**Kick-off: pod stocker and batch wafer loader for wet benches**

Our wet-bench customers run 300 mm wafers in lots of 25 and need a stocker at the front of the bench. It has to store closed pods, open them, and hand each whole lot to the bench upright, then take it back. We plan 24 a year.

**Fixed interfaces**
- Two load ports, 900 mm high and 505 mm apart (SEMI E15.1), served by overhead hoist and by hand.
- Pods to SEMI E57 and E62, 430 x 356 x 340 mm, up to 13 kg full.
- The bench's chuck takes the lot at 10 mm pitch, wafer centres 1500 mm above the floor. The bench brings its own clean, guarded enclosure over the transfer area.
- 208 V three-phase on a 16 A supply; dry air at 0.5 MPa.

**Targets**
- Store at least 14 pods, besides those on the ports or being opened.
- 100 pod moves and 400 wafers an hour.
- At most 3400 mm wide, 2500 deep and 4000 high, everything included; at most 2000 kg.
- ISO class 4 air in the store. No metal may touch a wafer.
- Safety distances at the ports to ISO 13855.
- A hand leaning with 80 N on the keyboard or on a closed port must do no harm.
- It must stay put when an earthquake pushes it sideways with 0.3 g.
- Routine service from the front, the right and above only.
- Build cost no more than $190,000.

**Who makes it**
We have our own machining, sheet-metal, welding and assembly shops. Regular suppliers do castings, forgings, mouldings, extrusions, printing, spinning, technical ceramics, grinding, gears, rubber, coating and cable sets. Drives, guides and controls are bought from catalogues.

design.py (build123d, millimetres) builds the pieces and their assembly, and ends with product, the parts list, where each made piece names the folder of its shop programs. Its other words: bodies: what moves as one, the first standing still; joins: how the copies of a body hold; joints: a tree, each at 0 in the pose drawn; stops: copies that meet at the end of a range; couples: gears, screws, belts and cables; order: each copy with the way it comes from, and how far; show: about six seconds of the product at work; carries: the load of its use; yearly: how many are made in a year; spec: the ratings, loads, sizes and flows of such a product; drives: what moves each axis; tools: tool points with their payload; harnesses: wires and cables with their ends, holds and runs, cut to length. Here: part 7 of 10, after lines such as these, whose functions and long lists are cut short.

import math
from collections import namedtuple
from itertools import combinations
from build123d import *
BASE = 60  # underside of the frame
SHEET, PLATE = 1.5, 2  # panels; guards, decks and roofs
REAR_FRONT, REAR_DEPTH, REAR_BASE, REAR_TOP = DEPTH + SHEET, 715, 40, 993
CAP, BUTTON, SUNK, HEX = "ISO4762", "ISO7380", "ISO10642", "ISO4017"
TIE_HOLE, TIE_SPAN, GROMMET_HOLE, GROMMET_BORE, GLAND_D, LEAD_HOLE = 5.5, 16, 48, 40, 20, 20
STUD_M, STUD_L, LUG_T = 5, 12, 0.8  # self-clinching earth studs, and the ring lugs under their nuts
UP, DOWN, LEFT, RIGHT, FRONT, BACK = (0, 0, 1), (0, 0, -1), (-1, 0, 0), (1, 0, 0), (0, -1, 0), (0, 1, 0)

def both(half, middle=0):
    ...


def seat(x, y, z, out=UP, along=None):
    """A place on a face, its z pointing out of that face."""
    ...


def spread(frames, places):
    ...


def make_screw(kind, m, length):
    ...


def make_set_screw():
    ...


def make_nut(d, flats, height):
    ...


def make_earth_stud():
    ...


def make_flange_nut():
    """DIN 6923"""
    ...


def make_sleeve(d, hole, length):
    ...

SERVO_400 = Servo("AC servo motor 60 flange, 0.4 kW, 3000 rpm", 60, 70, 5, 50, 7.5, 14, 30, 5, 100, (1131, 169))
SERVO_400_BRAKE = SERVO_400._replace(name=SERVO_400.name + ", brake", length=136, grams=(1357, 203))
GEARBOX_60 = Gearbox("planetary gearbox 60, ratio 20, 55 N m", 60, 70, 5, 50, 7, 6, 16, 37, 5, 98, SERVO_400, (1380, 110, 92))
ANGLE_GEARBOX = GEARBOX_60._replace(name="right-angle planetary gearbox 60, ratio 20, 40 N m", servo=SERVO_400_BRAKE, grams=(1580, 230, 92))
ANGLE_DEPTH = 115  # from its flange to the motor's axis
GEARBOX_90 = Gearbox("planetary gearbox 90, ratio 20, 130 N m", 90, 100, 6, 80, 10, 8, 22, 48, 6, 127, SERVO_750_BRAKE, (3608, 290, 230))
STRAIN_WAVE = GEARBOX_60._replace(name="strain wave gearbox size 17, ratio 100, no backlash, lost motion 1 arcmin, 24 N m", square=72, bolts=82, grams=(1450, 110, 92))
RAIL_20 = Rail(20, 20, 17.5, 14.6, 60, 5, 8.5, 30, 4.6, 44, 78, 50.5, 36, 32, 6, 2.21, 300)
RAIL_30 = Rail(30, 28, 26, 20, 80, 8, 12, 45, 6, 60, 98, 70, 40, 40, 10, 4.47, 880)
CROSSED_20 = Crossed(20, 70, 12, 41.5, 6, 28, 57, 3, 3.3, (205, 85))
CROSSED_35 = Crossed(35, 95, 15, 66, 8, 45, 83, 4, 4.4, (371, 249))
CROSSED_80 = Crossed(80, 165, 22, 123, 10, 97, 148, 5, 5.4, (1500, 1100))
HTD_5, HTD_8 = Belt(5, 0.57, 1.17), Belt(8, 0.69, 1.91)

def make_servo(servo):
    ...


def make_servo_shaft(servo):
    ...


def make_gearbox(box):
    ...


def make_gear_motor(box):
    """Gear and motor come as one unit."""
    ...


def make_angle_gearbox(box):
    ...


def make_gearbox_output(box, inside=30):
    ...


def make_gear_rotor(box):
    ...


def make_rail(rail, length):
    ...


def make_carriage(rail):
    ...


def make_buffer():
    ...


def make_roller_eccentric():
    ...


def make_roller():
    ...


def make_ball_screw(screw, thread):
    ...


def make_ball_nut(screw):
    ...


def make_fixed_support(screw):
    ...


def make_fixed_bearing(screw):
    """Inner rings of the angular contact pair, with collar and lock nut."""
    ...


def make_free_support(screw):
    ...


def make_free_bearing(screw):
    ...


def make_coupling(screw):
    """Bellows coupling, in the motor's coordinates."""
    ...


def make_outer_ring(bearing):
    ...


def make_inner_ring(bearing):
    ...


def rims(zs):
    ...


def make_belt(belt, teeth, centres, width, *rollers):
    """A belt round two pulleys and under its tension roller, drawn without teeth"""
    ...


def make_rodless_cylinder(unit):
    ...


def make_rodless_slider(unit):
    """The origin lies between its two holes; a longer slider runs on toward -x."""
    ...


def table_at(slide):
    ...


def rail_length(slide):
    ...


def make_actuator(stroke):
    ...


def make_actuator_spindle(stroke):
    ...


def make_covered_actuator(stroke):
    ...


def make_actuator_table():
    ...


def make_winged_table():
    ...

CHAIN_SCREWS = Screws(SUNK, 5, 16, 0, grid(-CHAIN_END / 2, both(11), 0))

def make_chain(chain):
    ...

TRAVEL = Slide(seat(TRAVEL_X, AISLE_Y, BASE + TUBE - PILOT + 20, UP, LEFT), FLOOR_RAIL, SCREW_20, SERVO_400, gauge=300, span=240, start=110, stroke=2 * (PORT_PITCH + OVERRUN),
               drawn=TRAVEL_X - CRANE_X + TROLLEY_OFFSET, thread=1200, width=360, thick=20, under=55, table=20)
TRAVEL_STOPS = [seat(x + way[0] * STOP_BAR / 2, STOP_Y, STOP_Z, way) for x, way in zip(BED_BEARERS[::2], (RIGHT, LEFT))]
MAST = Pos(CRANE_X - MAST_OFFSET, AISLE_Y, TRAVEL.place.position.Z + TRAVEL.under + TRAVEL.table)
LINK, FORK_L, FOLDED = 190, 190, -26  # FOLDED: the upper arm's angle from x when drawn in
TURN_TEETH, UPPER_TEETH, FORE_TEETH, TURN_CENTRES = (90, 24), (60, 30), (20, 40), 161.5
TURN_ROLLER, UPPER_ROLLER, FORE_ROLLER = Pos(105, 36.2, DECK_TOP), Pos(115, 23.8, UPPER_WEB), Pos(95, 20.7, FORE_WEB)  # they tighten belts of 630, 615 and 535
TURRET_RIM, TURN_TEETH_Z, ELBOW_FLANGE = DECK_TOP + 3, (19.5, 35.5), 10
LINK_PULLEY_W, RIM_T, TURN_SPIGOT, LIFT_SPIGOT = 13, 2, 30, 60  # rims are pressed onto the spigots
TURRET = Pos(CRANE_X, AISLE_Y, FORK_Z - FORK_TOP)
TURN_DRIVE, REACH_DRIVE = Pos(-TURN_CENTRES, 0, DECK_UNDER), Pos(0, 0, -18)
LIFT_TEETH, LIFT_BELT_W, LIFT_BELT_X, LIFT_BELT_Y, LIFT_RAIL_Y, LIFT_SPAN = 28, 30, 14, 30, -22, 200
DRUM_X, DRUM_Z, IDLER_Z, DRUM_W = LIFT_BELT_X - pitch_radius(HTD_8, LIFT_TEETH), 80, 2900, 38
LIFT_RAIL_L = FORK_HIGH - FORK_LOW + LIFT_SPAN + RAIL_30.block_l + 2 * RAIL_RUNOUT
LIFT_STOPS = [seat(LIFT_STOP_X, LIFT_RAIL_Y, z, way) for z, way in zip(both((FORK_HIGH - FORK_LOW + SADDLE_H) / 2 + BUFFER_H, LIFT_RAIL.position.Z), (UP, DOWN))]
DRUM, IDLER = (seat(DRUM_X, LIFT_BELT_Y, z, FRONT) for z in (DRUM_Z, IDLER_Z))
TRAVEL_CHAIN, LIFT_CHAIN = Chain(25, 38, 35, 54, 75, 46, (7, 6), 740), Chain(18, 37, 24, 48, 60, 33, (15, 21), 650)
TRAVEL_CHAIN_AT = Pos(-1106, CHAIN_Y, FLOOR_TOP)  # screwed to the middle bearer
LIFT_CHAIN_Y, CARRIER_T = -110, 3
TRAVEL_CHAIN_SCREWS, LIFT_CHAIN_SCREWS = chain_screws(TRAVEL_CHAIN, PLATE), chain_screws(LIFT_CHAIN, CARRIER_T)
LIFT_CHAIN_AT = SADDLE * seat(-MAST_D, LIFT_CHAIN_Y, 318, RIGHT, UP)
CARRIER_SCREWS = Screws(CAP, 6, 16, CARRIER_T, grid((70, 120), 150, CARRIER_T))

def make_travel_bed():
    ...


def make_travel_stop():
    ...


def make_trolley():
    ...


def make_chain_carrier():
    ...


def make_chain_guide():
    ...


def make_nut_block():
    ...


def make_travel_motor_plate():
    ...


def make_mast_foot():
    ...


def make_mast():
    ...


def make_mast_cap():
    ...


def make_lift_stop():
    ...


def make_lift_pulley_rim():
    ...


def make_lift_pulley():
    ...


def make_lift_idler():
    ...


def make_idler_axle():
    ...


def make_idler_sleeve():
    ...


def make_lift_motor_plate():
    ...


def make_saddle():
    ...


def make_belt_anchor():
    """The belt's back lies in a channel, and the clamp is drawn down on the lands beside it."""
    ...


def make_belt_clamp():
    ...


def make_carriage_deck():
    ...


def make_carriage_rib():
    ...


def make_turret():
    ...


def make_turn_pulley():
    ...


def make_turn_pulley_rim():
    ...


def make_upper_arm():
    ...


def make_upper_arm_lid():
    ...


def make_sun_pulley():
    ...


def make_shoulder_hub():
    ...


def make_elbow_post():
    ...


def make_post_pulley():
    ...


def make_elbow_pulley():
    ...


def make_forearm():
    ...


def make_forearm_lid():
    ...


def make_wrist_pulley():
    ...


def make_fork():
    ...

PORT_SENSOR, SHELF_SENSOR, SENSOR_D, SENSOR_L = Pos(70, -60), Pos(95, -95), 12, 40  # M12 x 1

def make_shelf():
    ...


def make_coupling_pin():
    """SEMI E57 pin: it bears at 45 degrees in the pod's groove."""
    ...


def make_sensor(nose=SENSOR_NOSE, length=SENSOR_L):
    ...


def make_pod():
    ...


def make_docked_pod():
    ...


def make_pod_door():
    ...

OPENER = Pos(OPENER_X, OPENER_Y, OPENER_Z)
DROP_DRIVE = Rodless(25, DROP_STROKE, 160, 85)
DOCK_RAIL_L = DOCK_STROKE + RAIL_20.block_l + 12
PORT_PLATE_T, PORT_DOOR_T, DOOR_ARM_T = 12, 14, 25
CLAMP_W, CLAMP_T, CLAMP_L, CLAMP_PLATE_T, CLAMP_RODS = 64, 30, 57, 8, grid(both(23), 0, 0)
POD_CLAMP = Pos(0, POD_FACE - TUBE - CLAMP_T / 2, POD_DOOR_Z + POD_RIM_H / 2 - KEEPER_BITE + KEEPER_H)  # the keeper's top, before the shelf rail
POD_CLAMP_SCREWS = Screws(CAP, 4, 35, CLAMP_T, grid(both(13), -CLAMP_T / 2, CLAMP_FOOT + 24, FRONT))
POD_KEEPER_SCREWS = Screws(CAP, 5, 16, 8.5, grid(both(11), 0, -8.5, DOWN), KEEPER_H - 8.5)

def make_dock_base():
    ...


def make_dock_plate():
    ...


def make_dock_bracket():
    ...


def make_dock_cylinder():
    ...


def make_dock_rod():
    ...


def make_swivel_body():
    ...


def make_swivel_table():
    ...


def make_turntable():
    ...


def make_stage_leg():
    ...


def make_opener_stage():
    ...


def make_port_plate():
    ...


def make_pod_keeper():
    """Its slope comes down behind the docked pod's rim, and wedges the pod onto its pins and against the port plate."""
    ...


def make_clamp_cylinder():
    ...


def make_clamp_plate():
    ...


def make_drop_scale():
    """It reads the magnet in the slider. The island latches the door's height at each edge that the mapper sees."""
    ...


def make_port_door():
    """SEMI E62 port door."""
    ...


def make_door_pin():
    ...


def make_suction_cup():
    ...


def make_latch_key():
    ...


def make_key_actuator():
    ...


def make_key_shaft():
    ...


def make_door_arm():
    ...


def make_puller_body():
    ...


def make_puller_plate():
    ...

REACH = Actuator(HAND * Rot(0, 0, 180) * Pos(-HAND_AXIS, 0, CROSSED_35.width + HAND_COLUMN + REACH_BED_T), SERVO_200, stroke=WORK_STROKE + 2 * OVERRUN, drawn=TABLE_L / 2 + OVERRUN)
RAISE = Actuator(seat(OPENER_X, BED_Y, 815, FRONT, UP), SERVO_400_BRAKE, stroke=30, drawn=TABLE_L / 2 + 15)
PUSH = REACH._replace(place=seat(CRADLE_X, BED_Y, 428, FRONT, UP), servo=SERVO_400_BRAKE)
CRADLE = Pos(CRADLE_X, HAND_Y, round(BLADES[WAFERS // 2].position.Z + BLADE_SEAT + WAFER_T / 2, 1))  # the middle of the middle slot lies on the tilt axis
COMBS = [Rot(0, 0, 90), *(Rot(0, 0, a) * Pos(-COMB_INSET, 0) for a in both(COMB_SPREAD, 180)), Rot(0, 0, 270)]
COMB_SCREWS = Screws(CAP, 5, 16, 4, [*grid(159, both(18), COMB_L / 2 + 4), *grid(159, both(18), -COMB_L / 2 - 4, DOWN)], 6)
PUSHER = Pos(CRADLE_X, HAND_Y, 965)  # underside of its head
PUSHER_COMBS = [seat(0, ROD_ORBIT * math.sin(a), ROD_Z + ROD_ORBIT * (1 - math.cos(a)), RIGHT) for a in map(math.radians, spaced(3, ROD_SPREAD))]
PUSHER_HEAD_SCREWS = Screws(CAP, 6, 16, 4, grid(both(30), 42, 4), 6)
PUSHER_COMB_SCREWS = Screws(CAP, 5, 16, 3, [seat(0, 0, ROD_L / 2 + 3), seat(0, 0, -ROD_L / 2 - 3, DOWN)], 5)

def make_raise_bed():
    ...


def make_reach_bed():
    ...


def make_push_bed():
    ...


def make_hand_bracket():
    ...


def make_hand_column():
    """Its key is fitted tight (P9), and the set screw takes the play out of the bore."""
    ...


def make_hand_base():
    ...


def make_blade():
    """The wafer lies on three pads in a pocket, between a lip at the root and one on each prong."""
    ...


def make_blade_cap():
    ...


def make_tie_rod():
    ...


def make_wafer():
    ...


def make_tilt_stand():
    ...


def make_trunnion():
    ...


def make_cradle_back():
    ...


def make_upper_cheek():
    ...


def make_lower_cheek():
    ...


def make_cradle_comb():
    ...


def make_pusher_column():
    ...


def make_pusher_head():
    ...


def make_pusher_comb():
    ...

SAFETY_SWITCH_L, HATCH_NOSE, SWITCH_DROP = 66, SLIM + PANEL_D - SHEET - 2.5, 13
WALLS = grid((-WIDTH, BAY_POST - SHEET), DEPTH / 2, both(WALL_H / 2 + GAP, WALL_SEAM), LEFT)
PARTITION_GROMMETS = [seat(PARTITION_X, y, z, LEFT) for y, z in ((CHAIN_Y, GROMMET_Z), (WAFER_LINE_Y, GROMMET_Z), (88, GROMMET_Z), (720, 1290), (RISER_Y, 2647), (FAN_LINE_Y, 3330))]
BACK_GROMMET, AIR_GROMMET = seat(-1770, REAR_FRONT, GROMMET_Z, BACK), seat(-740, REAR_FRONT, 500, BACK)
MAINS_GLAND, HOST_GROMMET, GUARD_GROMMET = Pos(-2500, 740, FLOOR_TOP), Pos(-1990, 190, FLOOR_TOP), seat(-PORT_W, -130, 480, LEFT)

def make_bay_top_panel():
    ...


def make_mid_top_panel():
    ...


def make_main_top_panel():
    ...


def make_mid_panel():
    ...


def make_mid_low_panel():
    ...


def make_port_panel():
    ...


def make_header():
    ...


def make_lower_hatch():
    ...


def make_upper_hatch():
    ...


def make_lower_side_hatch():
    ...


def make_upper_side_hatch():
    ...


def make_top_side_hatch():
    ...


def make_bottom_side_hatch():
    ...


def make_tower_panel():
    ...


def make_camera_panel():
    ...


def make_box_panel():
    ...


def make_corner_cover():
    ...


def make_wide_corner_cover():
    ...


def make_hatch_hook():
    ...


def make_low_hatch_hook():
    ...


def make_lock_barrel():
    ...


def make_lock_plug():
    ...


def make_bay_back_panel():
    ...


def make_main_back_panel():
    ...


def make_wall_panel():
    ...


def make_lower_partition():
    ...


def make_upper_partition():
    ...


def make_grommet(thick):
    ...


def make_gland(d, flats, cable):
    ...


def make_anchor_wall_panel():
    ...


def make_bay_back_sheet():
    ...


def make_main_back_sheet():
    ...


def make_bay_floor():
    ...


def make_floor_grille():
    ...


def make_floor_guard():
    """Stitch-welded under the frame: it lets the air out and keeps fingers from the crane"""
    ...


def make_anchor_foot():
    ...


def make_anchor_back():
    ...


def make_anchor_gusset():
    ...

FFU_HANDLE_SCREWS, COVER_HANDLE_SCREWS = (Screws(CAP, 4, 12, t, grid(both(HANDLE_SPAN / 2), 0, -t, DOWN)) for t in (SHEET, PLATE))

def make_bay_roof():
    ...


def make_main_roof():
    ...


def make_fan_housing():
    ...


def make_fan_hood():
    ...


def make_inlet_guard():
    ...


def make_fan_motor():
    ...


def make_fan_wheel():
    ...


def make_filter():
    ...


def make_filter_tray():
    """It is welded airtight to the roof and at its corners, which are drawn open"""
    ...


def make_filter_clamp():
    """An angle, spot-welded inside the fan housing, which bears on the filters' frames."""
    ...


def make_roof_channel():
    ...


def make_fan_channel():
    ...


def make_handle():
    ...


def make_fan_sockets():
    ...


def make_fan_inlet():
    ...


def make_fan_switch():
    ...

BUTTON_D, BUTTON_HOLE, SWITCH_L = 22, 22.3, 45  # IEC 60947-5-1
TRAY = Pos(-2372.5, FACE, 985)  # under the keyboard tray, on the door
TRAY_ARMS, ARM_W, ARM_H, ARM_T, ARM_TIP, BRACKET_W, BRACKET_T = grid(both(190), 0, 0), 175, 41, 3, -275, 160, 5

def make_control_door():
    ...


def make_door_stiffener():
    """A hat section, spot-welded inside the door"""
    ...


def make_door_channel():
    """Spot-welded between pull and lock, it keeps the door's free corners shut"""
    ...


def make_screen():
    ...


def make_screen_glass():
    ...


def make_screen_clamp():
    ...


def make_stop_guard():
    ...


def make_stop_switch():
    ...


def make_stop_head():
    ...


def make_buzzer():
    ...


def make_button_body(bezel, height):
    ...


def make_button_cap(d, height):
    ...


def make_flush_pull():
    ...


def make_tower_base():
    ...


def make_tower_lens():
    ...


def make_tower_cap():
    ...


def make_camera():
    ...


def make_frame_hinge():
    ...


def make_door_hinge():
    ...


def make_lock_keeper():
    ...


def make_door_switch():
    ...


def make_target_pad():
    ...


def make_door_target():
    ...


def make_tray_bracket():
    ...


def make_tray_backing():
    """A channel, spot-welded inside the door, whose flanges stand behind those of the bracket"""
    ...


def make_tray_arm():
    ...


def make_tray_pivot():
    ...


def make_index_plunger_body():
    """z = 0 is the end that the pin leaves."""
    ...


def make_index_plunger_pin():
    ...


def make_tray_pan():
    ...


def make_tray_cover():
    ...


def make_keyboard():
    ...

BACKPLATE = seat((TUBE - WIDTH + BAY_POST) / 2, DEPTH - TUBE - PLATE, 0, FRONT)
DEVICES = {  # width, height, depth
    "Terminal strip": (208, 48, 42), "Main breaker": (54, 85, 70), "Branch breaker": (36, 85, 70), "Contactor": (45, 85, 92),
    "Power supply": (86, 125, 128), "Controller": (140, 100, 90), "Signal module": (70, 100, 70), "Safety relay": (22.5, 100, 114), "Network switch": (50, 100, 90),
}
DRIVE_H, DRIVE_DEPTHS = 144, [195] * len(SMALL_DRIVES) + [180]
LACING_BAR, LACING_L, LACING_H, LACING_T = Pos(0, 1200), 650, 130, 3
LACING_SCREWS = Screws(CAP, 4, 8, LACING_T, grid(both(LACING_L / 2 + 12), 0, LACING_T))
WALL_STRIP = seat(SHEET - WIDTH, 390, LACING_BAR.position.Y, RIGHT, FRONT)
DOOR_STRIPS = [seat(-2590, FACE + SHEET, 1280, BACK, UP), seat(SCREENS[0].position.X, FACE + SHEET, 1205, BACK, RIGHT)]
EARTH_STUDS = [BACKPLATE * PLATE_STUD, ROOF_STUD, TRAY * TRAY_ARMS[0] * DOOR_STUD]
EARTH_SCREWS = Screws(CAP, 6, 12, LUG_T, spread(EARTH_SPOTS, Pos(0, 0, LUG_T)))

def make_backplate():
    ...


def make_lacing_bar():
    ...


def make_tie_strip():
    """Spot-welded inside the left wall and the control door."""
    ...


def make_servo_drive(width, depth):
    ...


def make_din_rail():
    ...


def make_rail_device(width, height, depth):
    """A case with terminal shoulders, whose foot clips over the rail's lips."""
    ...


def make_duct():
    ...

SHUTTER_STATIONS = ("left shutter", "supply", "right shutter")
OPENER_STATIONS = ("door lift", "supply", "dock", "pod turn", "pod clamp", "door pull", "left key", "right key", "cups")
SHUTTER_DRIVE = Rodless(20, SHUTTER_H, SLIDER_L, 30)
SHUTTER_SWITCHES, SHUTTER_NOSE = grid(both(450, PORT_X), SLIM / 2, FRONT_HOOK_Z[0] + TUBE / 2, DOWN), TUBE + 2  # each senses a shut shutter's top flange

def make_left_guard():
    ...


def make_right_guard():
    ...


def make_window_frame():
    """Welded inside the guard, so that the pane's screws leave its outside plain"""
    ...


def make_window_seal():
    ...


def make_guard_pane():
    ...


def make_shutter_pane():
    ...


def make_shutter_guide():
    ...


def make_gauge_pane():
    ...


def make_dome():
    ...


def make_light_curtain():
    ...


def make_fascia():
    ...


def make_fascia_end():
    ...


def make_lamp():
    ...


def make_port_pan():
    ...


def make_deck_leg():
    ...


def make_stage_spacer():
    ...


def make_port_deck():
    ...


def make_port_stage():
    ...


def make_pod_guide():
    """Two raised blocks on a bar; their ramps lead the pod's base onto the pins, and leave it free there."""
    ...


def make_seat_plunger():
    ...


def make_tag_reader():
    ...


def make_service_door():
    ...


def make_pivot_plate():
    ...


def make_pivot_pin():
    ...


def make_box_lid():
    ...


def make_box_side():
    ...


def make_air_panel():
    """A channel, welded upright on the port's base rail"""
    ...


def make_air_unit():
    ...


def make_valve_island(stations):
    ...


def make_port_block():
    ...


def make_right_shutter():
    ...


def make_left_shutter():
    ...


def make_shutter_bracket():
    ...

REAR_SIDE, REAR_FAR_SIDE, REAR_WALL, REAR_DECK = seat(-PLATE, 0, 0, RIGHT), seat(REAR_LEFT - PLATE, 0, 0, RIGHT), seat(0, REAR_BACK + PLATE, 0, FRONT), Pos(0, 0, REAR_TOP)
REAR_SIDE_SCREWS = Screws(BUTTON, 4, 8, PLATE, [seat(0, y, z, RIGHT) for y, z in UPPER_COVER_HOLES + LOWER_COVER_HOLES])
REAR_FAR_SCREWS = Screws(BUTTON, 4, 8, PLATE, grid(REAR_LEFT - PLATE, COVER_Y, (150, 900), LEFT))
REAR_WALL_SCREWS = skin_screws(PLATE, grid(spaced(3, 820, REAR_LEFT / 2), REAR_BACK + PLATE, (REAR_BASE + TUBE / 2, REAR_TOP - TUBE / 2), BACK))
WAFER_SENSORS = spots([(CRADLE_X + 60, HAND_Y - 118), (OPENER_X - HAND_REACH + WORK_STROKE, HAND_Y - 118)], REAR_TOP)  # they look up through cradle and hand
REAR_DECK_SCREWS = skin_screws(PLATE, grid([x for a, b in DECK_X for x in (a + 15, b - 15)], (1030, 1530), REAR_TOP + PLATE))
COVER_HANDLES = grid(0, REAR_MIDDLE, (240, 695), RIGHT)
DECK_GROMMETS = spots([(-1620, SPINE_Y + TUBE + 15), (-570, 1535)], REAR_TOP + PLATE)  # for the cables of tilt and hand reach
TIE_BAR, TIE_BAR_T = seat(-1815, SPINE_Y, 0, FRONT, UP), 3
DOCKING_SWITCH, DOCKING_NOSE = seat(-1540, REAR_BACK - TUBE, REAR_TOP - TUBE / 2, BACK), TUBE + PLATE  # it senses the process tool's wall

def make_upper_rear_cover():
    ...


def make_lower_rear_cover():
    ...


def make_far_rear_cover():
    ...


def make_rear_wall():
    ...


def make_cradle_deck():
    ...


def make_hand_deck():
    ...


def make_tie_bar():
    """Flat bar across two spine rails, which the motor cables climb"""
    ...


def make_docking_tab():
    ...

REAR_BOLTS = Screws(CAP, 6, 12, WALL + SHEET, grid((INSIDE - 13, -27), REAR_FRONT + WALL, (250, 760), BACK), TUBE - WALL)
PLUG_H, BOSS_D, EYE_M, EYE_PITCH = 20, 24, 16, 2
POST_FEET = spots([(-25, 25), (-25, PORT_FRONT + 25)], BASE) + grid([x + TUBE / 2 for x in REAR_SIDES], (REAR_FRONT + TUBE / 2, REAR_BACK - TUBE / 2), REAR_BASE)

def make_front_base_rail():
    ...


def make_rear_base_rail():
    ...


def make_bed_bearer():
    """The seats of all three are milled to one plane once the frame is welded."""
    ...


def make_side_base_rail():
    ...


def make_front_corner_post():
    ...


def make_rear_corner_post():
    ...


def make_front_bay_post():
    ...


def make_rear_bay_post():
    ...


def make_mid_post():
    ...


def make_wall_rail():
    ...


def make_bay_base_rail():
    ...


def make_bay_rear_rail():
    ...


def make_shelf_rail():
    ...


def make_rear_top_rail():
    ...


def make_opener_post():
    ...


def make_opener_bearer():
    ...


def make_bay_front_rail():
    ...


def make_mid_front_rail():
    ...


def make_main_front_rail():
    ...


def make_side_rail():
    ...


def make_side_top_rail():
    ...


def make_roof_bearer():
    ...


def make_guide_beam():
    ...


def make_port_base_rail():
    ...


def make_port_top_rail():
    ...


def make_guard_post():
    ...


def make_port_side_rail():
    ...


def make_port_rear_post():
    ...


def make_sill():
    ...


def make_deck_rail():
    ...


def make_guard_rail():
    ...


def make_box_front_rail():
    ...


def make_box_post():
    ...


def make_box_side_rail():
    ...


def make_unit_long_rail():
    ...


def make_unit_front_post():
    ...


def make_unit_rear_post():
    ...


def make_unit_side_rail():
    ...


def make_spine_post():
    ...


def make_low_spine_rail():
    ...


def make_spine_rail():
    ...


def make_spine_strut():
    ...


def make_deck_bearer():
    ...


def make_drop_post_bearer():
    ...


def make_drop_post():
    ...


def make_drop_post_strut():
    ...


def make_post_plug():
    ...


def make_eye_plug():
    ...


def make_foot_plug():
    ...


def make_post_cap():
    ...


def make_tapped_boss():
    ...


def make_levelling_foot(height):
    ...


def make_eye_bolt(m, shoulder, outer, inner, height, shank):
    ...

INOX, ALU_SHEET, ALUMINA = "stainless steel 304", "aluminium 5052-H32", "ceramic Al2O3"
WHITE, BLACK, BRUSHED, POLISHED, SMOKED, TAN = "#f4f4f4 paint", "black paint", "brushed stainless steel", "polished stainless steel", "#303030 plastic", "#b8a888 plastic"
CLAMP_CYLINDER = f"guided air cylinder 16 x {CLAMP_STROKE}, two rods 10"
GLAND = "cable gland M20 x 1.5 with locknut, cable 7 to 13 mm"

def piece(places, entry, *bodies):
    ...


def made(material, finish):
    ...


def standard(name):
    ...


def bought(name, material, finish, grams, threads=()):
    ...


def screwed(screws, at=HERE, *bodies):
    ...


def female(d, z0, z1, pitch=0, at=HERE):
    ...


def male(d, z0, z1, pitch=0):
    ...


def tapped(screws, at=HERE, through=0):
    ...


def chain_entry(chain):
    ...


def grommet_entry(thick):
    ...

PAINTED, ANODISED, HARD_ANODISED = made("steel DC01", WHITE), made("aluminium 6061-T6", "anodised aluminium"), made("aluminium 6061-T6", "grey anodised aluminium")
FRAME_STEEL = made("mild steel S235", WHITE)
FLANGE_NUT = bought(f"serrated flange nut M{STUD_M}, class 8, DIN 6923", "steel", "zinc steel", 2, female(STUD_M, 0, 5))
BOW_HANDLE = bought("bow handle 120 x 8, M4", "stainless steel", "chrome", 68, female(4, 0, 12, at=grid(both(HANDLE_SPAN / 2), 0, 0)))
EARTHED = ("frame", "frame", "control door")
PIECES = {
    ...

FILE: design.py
    "Cradle comb": piece(spread(CRADLE, COMBS), made("PEEK", TAN), "cradle"),
    "Cradle comb screw": screwed(COMB_SCREWS, spread(CRADLE, COMBS), "cradle"),
    "Pusher column": piece(table_at(PUSH), ANODISED, "pusher"),
    "Pusher head": piece(PUSHER, ANODISED, "pusher"),
    "Pusher head screw": screwed(PUSHER_HEAD_SCREWS, PUSHER, "pusher"),
    "Pusher comb": piece(spread(PUSHER, PUSHER_COMBS), made("PEEK", TAN), "pusher"),
    "Pusher comb screw": screwed(PUSHER_COMB_SCREWS, spread(PUSHER, PUSHER_COMBS), "pusher"),
    # Rear unit's covers
    "Rear bolt": screwed(REAR_BOLTS),
    "Upper rear cover": piece(REAR_SIDE, made(INOX, BRUSHED)),
    "Lower rear cover": piece(REAR_SIDE, made(INOX, BRUSHED)),
    "Rear cover screw": screwed(REAR_SIDE_SCREWS),
    "Cover handle": piece(COVER_HANDLES, BOW_HANDLE),
    "Cover handle screw": screwed(COVER_HANDLE_SCREWS, COVER_HANDLES),
    "Far rear cover": piece(REAR_FAR_SIDE, made(INOX, BRUSHED)),
    "Far cover screw": screwed(REAR_FAR_SCREWS),
    "Rear wall": piece(REAR_WALL, made(INOX, BRUSHED)),
    "Rear wall screw": screwed(REAR_WALL_SCREWS),
    "Cradle deck": piece(REAR_DECK, made(INOX, BRUSHED) | {"threads": female(SENSOR_D, 0, PLATE, 1, REAR_DECK.inverse() * WAFER_SENSORS[0])}),
    "Hand deck": piece(REAR_DECK, made(INOX, BRUSHED) | {"threads": female(SENSOR_D, 0, PLATE, 1, REAR_DECK.inverse() * WAFER_SENSORS[1])}),
    "Rear deck screw": screwed(REAR_DECK_SCREWS),
    # Rims of the pulleys
    "Lift pulley rim": piece(spread(spread(MAST, [DRUM, IDLER]), rims(both(DRUM_W / 2 - RIM_T))), HARD_ANODISED, "lift pulley", "lift idler"),
    "Turn pulley rim": piece(spread(TURRET * TURN_DRIVE, rims(TURN_TEETH_Z)), HARD_ANODISED, "turn pulley"),
    # Cable ways
    "Lower partition": piece(WALLS[2], PAINTED),
    "Upper partition": piece(WALLS[3], PAINTED),
    "Wall grommet": piece([*PARTITION_GROMMETS, BACK_GROMMET, AIR_GROMMET], grommet_entry(SHEET)),
    "Deck grommet": piece([*DECK_GROMMETS, HOST_GROMMET, GUARD_GROMMET], grommet_entry(PLATE)),
    "Mains gland": piece(MAINS_GLAND, bought(GLAND, "PA6", "light grey plastic", 13, male(GLAND_D, 0, -9, 1.5))),
    "Mains gland nut": piece(MAINS_GLAND * seat(0, 0, -PLATE, DOWN), bought(GLAND, "PA6", "light grey plastic", 2, female(GLAND_D, 0, 6, 1.5))),
    "Lacing bar": piece(BACKPLATE * LACING_BAR, made(INOX, BRUSHED)),
    "Lacing screw": screwed(LACING_SCREWS, BACKPLATE * LACING_BAR),
    "Earth stud": piece(spread(EARTH_STUDS, Pos(0, 0, -PLATE)), standard(f"STUD M{STUD_M}x{STUD_L}"), *EARTHED),
    "Earth nut": piece(spread(EARTH_STUDS, Pos(0, 0, LUG_T)), FLANGE_NUT, *EARTHED),
    "Earth screw": screwed(EARTH_SCREWS),
    "Travel chain": piece(TRAVEL_CHAIN_AT, chain_entry(TRAVEL_CHAIN)),
    "Travel chain screw": screwed(TRAVEL_CHAIN_SCREWS, TRAVEL_CHAIN_AT),
    "Chain carrier": piece(MAST, made(INOX, BRUSHED), "trolley"),
    "Chain carrier screw": screwed(CARRIER_SCREWS, MAST, "trolley"),
    "Chain guide": piece(MAST, made(ALU_SHEET, "anodised aluminium"), "trolley"),
    "Lift chain": piece(LIFT_CHAIN_AT, chain_entry(LIFT_CHAIN), "trolley"),
    "Lift chain screw": screwed(LIFT_CHAIN_SCREWS, LIFT_CHAIN_AT, "trolley"),
    "Lift chain nut": piece(spread(spread(LIFT_CHAIN_AT, CHAIN_SCREWS.seats), seat(0, 0, -CARRIER_T, DOWN)), FLANGE_NUT, "trolley"),
    "Tie bar": piece(TIE_BAR, made(INOX, BRUSHED)),
    "Tie strip": piece([WALL_STRIP, *DOOR_STRIPS], PAINTED, "frame", "control door", "control door"),
    # Under the crane
    "Floor guard": piece(Pos(0, 0, BASE - SHEET), FRAME_STEEL),
    # Stops and reinforcements
    "Travel stop": piece(spread(TRAVEL.place, TRAVEL_STOPS), FRAME_STEEL),
    "Lift stop": piece(spread(MAST, LIFT_STOPS), ANODISED, "trolley"),
    "Clamp cylinder": piece(OPENER * POD_CLAMP, bought(CLAMP_CYLINDER, "aluminium", "aluminium", 260)),

    "Clamp plate": piece(OPENER * POD_CLAMP, bought(CLAMP_CYLINDER, "steel", "steel", 170, tapped(POD_KEEPER_SCREWS, through=CLAMP_PLATE_T)), "pod clamp"),
    "Clamp cylinder screw": screwed(POD_CLAMP_SCREWS, OPENER * POD_CLAMP),
    "Pod keeper": piece(OPENER * POD_CLAMP, made("PEEK", TAN), "pod clamp"),
    "Pod keeper screw": screwed(POD_KEEPER_SCREWS, OPENER * POD_CLAMP, "pod clamp"),
    "Tray backing": piece(spread(TRAY, TRAY_ARMS), PAINTED, "control door"),
    "Foot plug": piece(POST_FEET[1:], made(INOX, BRUSHED)),
}
SAME_PART = {  # bought parts, and the places where they serve
    "Ring nut": ("Fan box nut", "Console nut", "Fitting nut", "Fascia nut"),
    "End buffer": ("Travel buffer", "Lift buffer"),
    "Flange nut": ("Earth nut", "Lift chain nut"),
    "Cam lock barrel": ("Lock barrel", "Door lock barrel"),
    "Cam lock plug": ("Lock plug", "Door lock plug"),
    "Bow handle": ("Fan handle", "Cover handle"),
    "Laser sensor": ("Pod seat sensor", "Wafer sensor"),
    "Rail carriage": ("Travel carriage", "Lift carriage"),
    "Pivot bearing outer ring": ("Shoulder outer ring", "Head outer ring"),
    "Pivot bearing inner ring": ("Shoulder inner ring", "Head inner ring"),
    "Link bearing outer ring": ("Elbow outer ring", "Wrist outer ring"),
    "Link bearing inner ring": ("Elbow inner ring", "Wrist inner ring"),
    "Servo motor": ("Travel servo",),
    "Servo motor shaft": ("Travel servo shaft",),
    "Brake servo motor": ("Raise servo", "Push servo"),
    "Brake servo motor shaft": ("Raise servo shaft", "Push servo shaft"),
    "Long actuator": ("Reach actuator", "Push actuator"),
    "Long actuator spindle": ("Reach spindle", "Push spindle"),
    "Long actuator table": ("Reach table", "Push table"),
}
PIECES |= {use: PIECES[use]._replace(part=part) for part, uses in SAME_PART.items() for use in uses}


def number_copies():
    """The places of each piece's copies, and the copies that each line of the list stands for."""
    places, names = {}, {}
    for name, line in PIECES.items():
        known = places.setdefault(line.part or name, [])
        names[name] = [f"{line.part or name}-{len(known) + k + 1}" for k in range(len(line.places))]
        known += line.places
    return places, names


PLACES, COPIES = number_copies()


def put(name, shape):
    return [place * shape for place in PLACES[name]]


if __name__ == "__main__":
    assembly = Compound(children=[
        *put("Front base rail", make_front_base_rail()),  # Front base rail
        *put("Rear base rail", make_rear_base_rail()),  # Rear base rail
        *put("Bed bearer", make_bed_bearer()),  # Bed bearer
        *put("Side base rail", make_side_base_rail()),  # Side base rail
        *put("Front corner post", make_front_corner_post()),  # Front corner post
        *put("Rear corner post", make_rear_corner_post()),  # Rear corner post
        *put("Front bay post", make_front_bay_post()),  # Front bay post
        *put("Rear bay post", make_rear_bay_post()),  # Rear bay post
        *put("Mid post", make_mid_post()),  # Mid post
        *put("Wall rail", make_wall_rail()),  # Wall rail
        *put("Bay base rail", make_bay_base_rail()),  # Bay base rail
        *put("Bay rear rail", make_bay_rear_rail()),  # Bay rear rail
        *put("Shelf rail", make_shelf_rail()),  # Shelf rail
        *put("Rear top rail", make_rear_top_rail()),  # Rear top rail
        *put("Opener post", make_opener_post()),  # Opener post
        *put("Opener bearer", make_opener_bearer()),  # Opener bearer
        *put("Bay front rail", make_bay_front_rail()),  # Bay front rail
        *put("Mid front rail", make_mid_front_rail()),  # Mid front rail
        *put("Main front rail", make_main_front_rail()),  # Main front rail
        *put("Side rail", make_side_rail()),  # Side rail
        *put("Side top rail", make_side_top_rail()),  # Side top rail
        *put("Roof bearer", make_roof_bearer()),  # Roof bearer
        *put("Guide beam", make_guide_beam()),  # Guide beam
        *put("Port base rail", make_port_base_rail()),  # Port base rail
        *put("Port top rail", make_port_top_rail()),  # Port top rail
        *put("Guard post", make_guard_post()),  # Guard post
        *put("Port side rail", make_port_side_rail()),  # Port side rail
        *put("Port rear post", make_port_rear_post()),  # Port rear post
        *put("Sill", make_sill()),  # Sill
        *put("Deck rail", make_deck_rail()),  # Deck rail
        *put("Guard rail", make_guard_rail()),  # Guard rail
        *put("Box front rail", make_box_front_rail()),  # Box front rail
        *put("Box post", make_box_post()),  # Box post
        *put("Box side rail", make_box_side_rail()),  # Box side rail
        *put("Unit long rail", make_unit_long_rail()),  # Unit long rail
        *put("Unit front post", make_unit_front_post()),  # Unit front post
        *put("Unit rear post", make_unit_rear_post()),  # Unit rear post
        *put("Unit side rail", make_unit_side_rail()),  # Unit side rail
        *put("Spine post", make_spine_post()),  # Spine post
        *put("Low spine rail", make_low_spine_rail()),  # Low spine rail
        *put("Spine rail", make_spine_rail()),  # Spine rail
        *put("Spine strut", make_spine_strut()),  # Spine strut
        *put("Deck bearer", make_deck_bearer()),  # Deck bearer
        *put("Drop post bearer", make_drop_post_bearer()),  # Drop post bearer
        *put("Drop post", make_drop_post()),  # Drop post
        *put("Drop post strut", make_drop_post_strut()),  # Drop post strut
        *put("Post plug", make_post_plug()),  # Post plug
        *put("Eye plug", make_eye_plug()),  # Eye plug
        *put("Post cap", make_post_cap()),  # Post cap
        *put("Tapped boss", make_tapped_boss()),  # Tapped boss
        *put("Docking tab", make_docking_tab()),  # Docking tab
        *put("Levelling foot", make_levelling_foot(BASE)),  # Levelling foot
        *put("Rear levelling foot", make_levelling_foot(REAR_BASE)),  # Rear levelling foot
        *put("Lifting eye", make_eye_bolt(EYE_M, 35, 63, 35, 62, 27)),  # Lifting eye
        *put("Lanyard eye", make_eye_bolt(6, 17, 28, 16, 31, 13)),  # Lanyard eye
        *put("Anchor foot", make_anchor_foot()),  # Anchor foot
        *put("Anchor back", make_anchor_back()),  # Anchor back
        *put("Anchor gusset", make_anchor_gusset()),  # Anchor gusset
        *put("Bay top panel", make_bay_top_panel()),  # Bay top panel
        *put("Mid top panel", make_mid_top_panel()),  # Mid top panel
        *put("Main top panel", make_main_top_panel()),  # Main top panel
        *put("Tower panel", make_tower_panel()),  # Tower panel
        *put("Camera panel", make_camera_panel()),  # Camera panel
        *put("Mid panel", make_mid_panel()),  # Mid panel
        *put("Mid low panel", make_mid_low_panel()),  # Mid low panel
        *put("Port panel", make_port_panel()),  # Port panel
        *put("Box panel", make_box_panel()),  # Box panel
        *put("Header", make_header()),  # Header
        *put("Lower hatch", make_lower_hatch()),  # Lower hatch
        *put("Upper hatch", make_upper_hatch()),  # Upper hatch
        *put("Bottom side hatch", make_bottom_side_hatch()),  # Bottom side hatch
        *put("Lower side hatch", make_lower_side_hatch()),  # Lower side hatch
        *put("Upper side hatch", make_upper_side_hatch()),  # Upper side hatch
        *put("Top side hatch", make_top_side_hatch()),  # Top side hatch
        *put("Hatch hook", make_hatch_hook()),  # Hatch hook
        *put("Low hatch hook", make_low_hatch_hook()),  # Low hatch hook
        *put("Cam lock barrel", make_lock_barrel()),  # Cam lock barrel
        *put("Cam lock plug", make_lock_plug()),  # Cam lock plug
        *put("Corner cover", make_corner_cover()),  # Corner cover
        *put("Wide corner cover", make_wide_corner_cover()),  # Wide corner cover
        *put("Anchor wall panel", make_anchor_wall_panel()),  # Anchor wall panel
        *put("Wall panel", make_wall_panel()),  # Wall panel
        *put("Bay back panel", make_bay_back_panel()),  # Bay back panel
        *put("Main back panel", make_main_back_panel()),  # Main back panel
        *put("Bay back sheet", make_bay_back_sheet()),  # Bay back sheet
        *put("Main back sheet", make_main_back_sheet()),  # Main back sheet
        *put("Bay floor", make_bay_floor()),  # Bay floor
        *put("Floor grille", make_floor_grille()),  # Floor grille
        *put("Bay roof", make_bay_roof()),  # Bay roof
        *put("Main roof", make_main_roof()),  # Main roof
        *put("Fan housing", make_fan_housing()),  # Fan housing
        *put("Fan hood", make_fan_hood()),  # Fan hood
        *put("Inlet guard", make_inlet_guard()),  # Inlet guard
        *put("Fan motor", make_fan_motor()),  # Fan motor
        *put("Fan wheel", make_fan_wheel()),  # Fan wheel
        *put("Filter", make_filter()),  # Filter
        *put("Filter tray", make_filter_tray()),  # Filter tray
        *put("Filter clamp", make_filter_clamp()),  # Filter clamp
        *put("Roof channel", make_roof_channel()),  # Roof channel
        *put("Fan channel", make_fan_channel()),  # Fan channel
        *put("Fan sockets", make_fan_sockets()),  # Fan sockets
        *put("Fan switch", make_fan_switch()),  # Fan switch
        *put("Fan inlet", make_fan_inlet()),  # Fan inlet
        *put("Ring nut", make_sleeve(28, BUTTON_D, 6)),  # Ring nut
        *put("Bow handle", make_handle()),  # Bow handle
        *put("Control door", make_control_door()),  # Control door
        *put("Door stiffener", make_door_stiffener()),  # Door stiffener
        *put("Door channel", make_door_channel()),  # Door channel
        *put("Frame hinge", make_frame_hinge()),  # Frame hinge
        *put("Door hinge", make_door_hinge()),  # Door hinge
        *put("Lock keeper", make_lock_keeper()),  # Lock keeper
        *put("Door switch", make_door_switch()),  # Door switch
        *put("Target pad", make_target_pad()),  # Target pad
        *put("Door target", make_door_target()),  # Door target
        *put("Screen", make_screen()),  # Screen
        *put("Screen glass", make_screen_glass()),  # Screen glass
        *put("Screen clamp", make_screen_clamp()),  # Screen clamp
        *put("Stop guard", make_stop_guard()),  # Stop guard
        *put("Stop switch", make_stop_switch()),  # Stop switch
        *put("Stop head", make_stop_head()),  # Stop head
        *put("Buzzer", make_buzzer()),  # Buzzer
        *put("Reset button", make_button_body(30, 10)),  # Reset button
        *put("Reset cap", make_button_cap(22, 3)),  # Reset cap
        *put("Flush pull", make_flush_pull()),  # Flush pull
        *put("Tray bracket", make_tray_bracket()),  # Tray bracket
        *put("Tray arm", make_tray_arm()),  # Tray arm
        *put("Tray pivot", make_tray_pivot()),  # Tray pivot
        *put("Index plunger body", make_index_plunger_body()),  # Index plunger body
        *put("Index plunger pin", make_index_plunger_pin()),  # Index plunger pin
        *put("Tray pan", make_tray_pan()),  # Tray pan
        *put("Tray cover", make_tray_cover()),  # Tray cover
        *put("Keyboard", make_keyboard()),  # Keyboard
        *put("Tower base", make_tower_base()),  # Tower base
        *put("Blue lens", make_tower_lens()),  # Blue lens
        *put("Green lens", make_tower_lens()),  # Green lens
        *put("Yellow lens", make_tower_lens()),  # Yellow lens
        *put("Red lens", make_tower_lens()),  # Red lens
        *put("Tower cap", make_tower_cap()),  # Tower cap
        *put("Camera", make_camera()),  # Camera
        *put("Camera lens", make_button_cap(14, 2)),  # Camera lens
        *put("Backplate", make_backplate()),  # Backplate
        *put("Servo drive", make_servo_drive(60, DRIVE_DEPTHS[0])),  # Servo drive
        *put("Lift servo drive", make_servo_drive(70, DRIVE_DEPTHS[-1])),  # Lift servo drive
        *put("DIN rail", make_din_rail()),  # DIN rail
        *put("Duct", make_duct()),  # Duct
        *put("Terminal strip", make_rail_device(*DEVICES["Terminal strip"])),  # Terminal strip
        *put("Main breaker", make_rail_device(*DEVICES["Main breaker"])),  # Main breaker
        *put("Branch breaker", make_rail_device(*DEVICES["Branch breaker"])),  # Branch breaker
        *put("Contactor", make_rail_device(*DEVICES["Contactor"])),  # Contactor
        *put("Power supply", make_rail_device(*DEVICES["Power supply"])),  # Power supply
        *put("Controller", make_rail_device(*DEVICES["Controller"])),  # Controller
        *put("Signal module", make_rail_device(*DEVICES["Signal module"])),  # Signal module
        *put("Safety relay", make_rail_device(*DEVICES["Safety relay"])),  # Safety relay
        *put("Network switch", make_rail_device(*DEVICES["Network switch"])),  # Network switch
        *put("Left guard", make_left_guard()),  # Left guard
        *put("Right guard", make_right_guard()),  # Right guard
        *put("Window frame", make_window_frame()),  # Window frame
        *put("Window seal", make_window_seal()),  # Window seal
        *put("Guard pane", make_guard_pane()),  # Guard pane
        *put("Dome", make_dome()),  # Dome
        *put("Light curtain", make_light_curtain()),  # Light curtain
        *put("Fascia", make_fascia()),  # Fascia
        *put("Fascia end", make_fascia_end()),  # Fascia end
        *put("Yellow lamp", make_lamp()),  # Yellow lamp
        *put("Green lamp", make_lamp()),  # Green lamp
        *put("Orange lamp", make_lamp()),  # Orange lamp
        *put("Red lamp", make_lamp()),  # Red lamp
        *put("Call button", make_button_body(42, 34)),  # Call button
        *put("Call cap", make_button_cap(28, 6)),  # Call cap
        *put("Port pan", make_port_pan()),  # Port pan
        *put("Deck leg", make_deck_leg()),  # Deck leg
        *put("Port deck", make_port_deck()),  # Port deck
        *put("Stage spacer", make_stage_spacer()),  # Stage spacer
        *put("Port stage", make_port_stage()),  # Port stage
        *put("Pod guide", make_pod_guide()),  # Pod guide
        *put("Seat plunger", make_seat_plunger()),  # Seat plunger
        *put("Tag reader", make_tag_reader()),  # Tag reader
        *put("Service door", make_service_door()),  # Service door
        *put("Gauge pane", make_gauge_pane()),  # Gauge pane
        *put("Pivot plate", make_pivot_plate()),  # Pivot plate
        *put("Pivot pin", make_pivot_pin()),  # Pivot pin
        *put("Pivot washer", make_sleeve(10, 5.3, 1)),  # Pivot washer
        *put("Box lid", make_box_lid()),  # Box lid
        *put("Box side", make_box_side()),  # Box side
        *put("Air unit", make_air_unit()),  # Air unit
        *put("Air panel", make_air_panel()),  # Air panel
        *put("Valve island", make_valve_island(SHUTTER_STATIONS)),  # Valve island
        *put("Opener island", make_valve_island(OPENER_STATIONS)),  # Opener island
        *put("Port block", make_port_block()),  # Port block
        *put("Left shutter", make_left_shutter()),  # Left shutter
        *put("Right shutter", make_right_shutter()),  # Right shutter
        *put("Shutter pane", make_shutter_pane()),  # Shutter pane
        *put("Shutter guide", make_shutter_guide()),  # Shutter guide
        *put("Shutter bracket", make_shutter_bracket()),  # Shutter bracket
        *put("Shutter cylinder", make_rodless_cylinder(SHUTTER_DRIVE)),  # Shutter cylinder
        *put("Shutter slider", make_rodless_slider(SHUTTER_DRIVE)),  # Shutter slider
        *put("Shelf", make_shelf()),  # Shelf
        *put("Coupling pin", make_coupling_pin()),  # Coupling pin
        *put("Presence sensor", make_sensor()),  # Presence sensor
        *put("Laser sensor", make_sensor()),  # Laser sensor
        *put("Wafer mapper", make_sensor(DOOR_ARM_T - 1)),  # Wafer mapper
        *put("Hatch switch", make_sensor(HATCH_NOSE, SAFETY_SWITCH_L)),  # Hatch switch
        *put("Docking switch", make_sensor(DOCKING_NOSE, SAFETY_SWITCH_L)),  # Docking switch
        *put("Shutter switch", make_sensor(SHUTTER_NOSE, SAFETY_SWITCH_L)),  # Shutter switch
        *put("Stored pod", make_pod()),  # Stored pod
        *put("Carried pod", make_pod()),  # Carried pod
        *put("Docked pod", make_docked_pod()),  # Docked pod
        *put("Pod door", make_pod_door()),  # Pod door
        *put("Travel bed", make_travel_bed()),  # Travel bed
        *put("Travel rail", make_rail(TRAVEL.rail, rail_length(TRAVEL))),  # Travel rail
        *put("End buffer", make_buffer()),  # End buffer
        *put("Ball screw", make_ball_screw(TRAVEL.screw, TRAVEL.thread)),  # Ball screw
        *put("Ball nut", make_ball_nut(TRAVEL.screw)),  # Ball nut
        *put("Nut block", make_nut_block()),  # Nut block
        *put("Fixed support", make_fixed_support(TRAVEL.screw)),  # Fixed support
        *put("Fixed bearing", make_fixed_bearing(TRAVEL.screw)),  # Fixed bearing
        *put("Free support", make_free_support(TRAVEL.screw)),  # Free support
        *put("Free bearing", make_free_bearing(TRAVEL.screw)),  # Free bearing
        *put("Coupling", make_coupling(TRAVEL.screw)),  # Coupling
        *put("Travel motor plate", make_travel_motor_plate()),  # Travel motor plate
        *put("Servo motor", make_servo(SERVO_400)),  # Servo motor
        *put("Servo motor shaft", make_servo_shaft(SERVO_400)),  # Servo motor shaft
        *put("Rail carriage", make_carriage(RAIL_30)),  # Rail carriage
        *put("Trolley", make_trolley()),  # Trolley
        *put("Raise bed", make_raise_bed()),  # Raise bed
        *put("Raise actuator", make_actuator(RAISE.stroke)),  # Raise actuator
        *put("Raise spindle", make_actuator_spindle(RAISE.stroke)),  # Raise spindle
        *put("Raise table", make_actuator_table()),  # Raise table
        *put("Brake servo motor", make_servo(SERVO_400_BRAKE)),  # Brake servo motor
        *put("Brake servo motor shaft", make_servo_shaft(SERVO_400_BRAKE)),  # Brake servo motor shaft
        *put("Reach bed", make_reach_bed()),  # Reach bed
        *put("Long actuator", make_covered_actuator(REACH.stroke)),  # Long actuator
        *put("Long actuator spindle", make_actuator_spindle(REACH.stroke)),  # Long actuator spindle
        *put("Long actuator table", make_winged_table()),  # Long actuator table
        *put("Reach servo", make_servo(REACH.servo)),  # Reach servo
        *put("Reach servo shaft", make_servo_shaft(REACH.servo)),  # Reach servo shaft
        *put("Push bed", make_push_bed()),  # Push bed
        *put("Axis gearbox", make_gearbox(GEARBOX_60)),  # Axis gearbox
        *put("Axis output", make_gearbox_output(GEARBOX_60)),  # Axis output
        *put("Axis motor", make_servo(GEARBOX_60.servo)),  # Axis motor
        *put("Axis rotor", make_gear_rotor(GEARBOX_60)),  # Axis rotor
        *put("Hand gearbox", make_gear_motor(STRAIN_WAVE)),  # Hand gearbox
        *put("Hand output", make_gearbox_output(STRAIN_WAVE)),  # Hand output
        *put("Hand rotor", make_gear_rotor(STRAIN_WAVE)),  # Hand rotor
        *put("Tilt gearbox", make_angle_gearbox(ANGLE_GEARBOX)),  # Tilt gearbox
        *put("Tilt output", make_gearbox_output(ANGLE_GEARBOX, ANGLE_DEPTH - 6.5)),  # Tilt output
        *put("Tilt motor", make_servo(ANGLE_GEARBOX.servo)),  # Tilt motor
        *put("Tilt rotor", make_gear_rotor(ANGLE_GEARBOX)),  # Tilt rotor
        *put("Set screw", make_set_screw()),  # Set screw
        *put("Mast foot", make_mast_foot()),  # Mast foot
        *put("Mast", make_mast()),  # Mast
        *put("Mast cap", make_mast_cap()),  # Mast cap
        *put("Roller eccentric", make_roller_eccentric()),  # Roller eccentric
        *put("Guide roller", make_roller()),  # Guide roller
        *put("Lift rail", make_rail(RAIL_30, LIFT_RAIL_L)),  # Lift rail
        *put("Lift motor plate", make_lift_motor_plate()),  # Lift motor plate
        *put("Lift gearbox", make_gearbox(GEARBOX_90)),  # Lift gearbox
        *put("Lift output", make_gearbox_output(GEARBOX_90)),  # Lift output
        *put("Lift motor", make_servo(GEARBOX_90.servo)),  # Lift motor
        *put("Lift rotor", make_gear_rotor(GEARBOX_90)),  # Lift rotor
        *put("Lift pulley", make_lift_pulley()),  # Lift pulley
        *put("Lift idler", make_lift_idler()),  # Lift idler
        *put("Idler outer ring", make_sleeve(42, 27.1, 12)),  # Idler outer ring
        *put("Idler inner ring", make_sleeve(27, 20, 12)),  # Idler inner ring
        *put("Idler axle", make_idler_axle()),  # Idler axle
        *put("Idler sleeve", make_idler_sleeve()),  # Idler sleeve
        *put("Lift belt", make_belt(HTD_8, (LIFT_TEETH, LIFT_TEETH), IDLER_Z - DRUM_Z, LIFT_BELT_W)),  # Lift belt
        *put("Belt anchor", make_belt_anchor()),  # Belt anchor
        *put("Belt clamp", make_belt_clamp()),  # Belt clamp
        *put("Saddle", make_saddle()),  # Saddle
        *put("Carriage deck", make_carriage_deck()),  # Carriage deck
        *put("Carriage rib", make_carriage_rib()),  # Carriage rib
        *put("Turn outer ring", make_outer_ring(CROSSED_80)),  # Turn outer ring
        *put("Turn inner ring", make_inner_ring(CROSSED_80)),  # Turn inner ring
        *put("Turret", make_turret()),  # Turret
        *put("Turn pulley", make_turn_pulley()),  # Turn pulley
        *put("Turn belt", make_belt(HTD_5, TURN_TEETH, TURN_CENTRES, 15, TURN_ROLLER)),  # Turn belt
        *put("Pivot bearing outer ring", make_outer_ring(CROSSED_35)),  # Pivot bearing outer ring
        *put("Pivot bearing inner ring", make_inner_ring(CROSSED_35)),  # Pivot bearing inner ring
        *put("Sun pulley", make_sun_pulley()),  # Sun pulley
        *put("Upper arm", make_upper_arm()),  # Upper arm
        *put("Upper arm lid", make_upper_arm_lid()),  # Upper arm lid
        *put("Shoulder hub", make_shoulder_hub()),  # Shoulder hub
        *put("Upper belt", make_belt(HTD_5, UPPER_TEETH, LINK, 9, UPPER_ROLLER)),  # Upper belt
        *put("Elbow post", make_elbow_post()),  # Elbow post
        *put("Link bearing inner ring", make_inner_ring(CROSSED_20)),  # Link bearing inner ring
        *put("Link bearing outer ring", make_outer_ring(CROSSED_20)),  # Link bearing outer ring
        *put("Elbow pulley", make_elbow_pulley()),  # Elbow pulley
        *put("Post pulley", make_post_pulley()),  # Post pulley
        *put("Forearm", make_forearm()),  # Forearm
        *put("Forearm lid", make_forearm_lid()),  # Forearm lid
        *put("Fore belt", make_belt(HTD_5, FORE_TEETH, LINK, 9, FORE_ROLLER)),  # Fore belt
        *put("Wrist pulley", make_wrist_pulley()),  # Wrist pulley
        *put("Fork", make_fork()),  # Fork
        *put("Dock base", make_dock_base()),  # Dock base
        *put("Dock rail", make_rail(RAIL_20, DOCK_RAIL_L)),  # Dock rail
        *put("Dock carriage", make_carriage(RAIL_20)),  # Dock carriage
        *put("Dock plate", make_dock_plate()),  # Dock plate
        *put("Dock bracket", make_dock_bracket()),  # Dock bracket
        *put("Dock cylinder", make_dock_cylinder()),  # Dock cylinder
        *put("Dock rod", make_dock_rod()),  # Dock rod
        *put("Swivel body", make_swivel_body()),  # Swivel body
        *put("Swivel table", make_swivel_table()),  # Swivel table
        *put("Turntable", make_turntable()),  # Turntable
        *put("Stage leg", make_stage_leg()),  # Stage leg
        *put("Opener stage", make_opener_stage()),  # Opener stage
        *put("Port plate", make_port_plate()),  # Port plate
        *put("Port door", make_port_door()),  # Port door
        *put("Door pin", make_door_pin()),  # Door pin
        *put("Suction cup", make_suction_cup()),  # Suction cup
        *put("Latch key", make_latch_key()),  # Latch key
        *put("Key actuator", make_key_actuator()),  # Key actuator
        *put("Key shaft", make_key_shaft()),  # Key shaft
        *put("Door arm", make_door_arm()),  # Door arm
        *put("Puller body", make_puller_body()),  # Puller body
        *put("Puller plate", make_puller_plate()),  # Puller plate
        *put("Drop cylinder", make_rodless_cylinder(DROP_DRIVE)),  # Drop cylinder
        *put("Drop slider", make_rodless_slider(DROP_DRIVE)),  # Drop slider
        *put("Drop scale", make_drop_scale()),  # Drop scale
        *put("Hand bracket", make_hand_bracket()),  # Hand bracket
        *put("Hand column", make_hand_column()),  # Hand column
        *put("Hand base", make_hand_base()),  # Hand base
        *put("Blade", make_blade()),  # Blade
        *put("Blade cap", make_blade_cap()),  # Blade cap
        *put("Tie rod", make_tie_rod()),  # Tie rod
        *put("Tie nut", make_nut(6, 10, 5.2)),  # Tie nut
        *put("Wafer", make_wafer()),  # Wafer
        *put("Tilt stand", make_tilt_stand()),  # Tilt stand
        *put("Trunnion", make_trunnion()),  # Trunnion
        *put("Cradle back", make_cradle_back()),  # Cradle back
        *put("Upper cheek", make_upper_cheek()),  # Upper cheek
        *put("Lower cheek", make_lower_cheek()),  # Lower cheek
        *put("Cradle comb", make_cradle_comb()),  # Cradle comb
        *put("Pusher column", make_pusher_column()),  # Pusher column
        *put("Pusher head", make_pusher_head()),  # Pusher head
        *put("Pusher comb", make_pusher_comb()),  # Pusher comb
        *put("Upper rear cover", make_upper_rear_cover()),  # Upper rear cover
        *put("Lower rear cover", make_lower_rear_cover()),  # Lower rear cover
        *put("Far rear cover", make_far_rear_cover()),  # Far rear cover
        *put("Rear wall", make_rear_wall()),  # Rear wall
        *put("Cradle deck", make_cradle_deck()),  # Cradle deck
        *put("Hand deck", make_hand_deck()),  # Hand deck
        *put("Lift pulley rim", make_lift_pulley_rim()),  # Lift pulley rim
        *put("Turn pulley rim", make_turn_pulley_rim()),  # Turn pulley rim
        *put("Lower partition", make_lower_partition()),  # Lower partition
        *put("Upper partition", make_upper_partition()),  # Upper partition
        *put("Wall grommet", make_grommet(SHEET)),  # Wall grommet
        *put("Deck grommet", make_grommet(PLATE)),  # Deck grommet
        *put("Mains gland", make_gland(GLAND_D, 25, 9.6)),  # Mains gland
        *put("Mains gland nut", make_nut(GLAND_D, 26, 6)),  # Mains gland nut
        *put("Lacing bar", make_lacing_bar()),  # Lacing bar
        *put("Earth stud", make_earth_stud()),  # Earth stud
        *put("Flange nut", make_flange_nut()),  # Flange nut
        *put("Travel chain", make_chain(TRAVEL_CHAIN)),  # Travel chain
        *put("Chain carrier", make_chain_carrier()),  # Chain carrier
        *put("Chain guide", make_chain_guide()),  # Chain guide
        *put("Lift chain", make_chain(LIFT_CHAIN)),  # Lift chain
        *put("Tie bar", make_tie_bar()),  # Tie bar
        *put("Tie strip", make_tie_strip()),  # Tie strip
        *put("Floor guard", make_floor_guard()),  # Floor guard
        *put("Travel stop", make_travel_stop()),  # Travel stop
        *put("Lift stop", make_lift_stop()),  # Lift stop
        *put("Pod keeper", make_pod_keeper()),  # Pod keeper
        *put("Clamp cylinder", make_clamp_cylinder()),  # Clamp cylinder
        *put("Clamp plate", make_clamp_plate()),  # Clamp plate
        *put("Tray backing", make_tray_backing()),  # Tray backing
        *put("Foot plug", make_foot_plug()),  # Foot plug
        *put("Button screw M3x5", make_screw(BUTTON, 3, 5)),  # Button screw M3x5
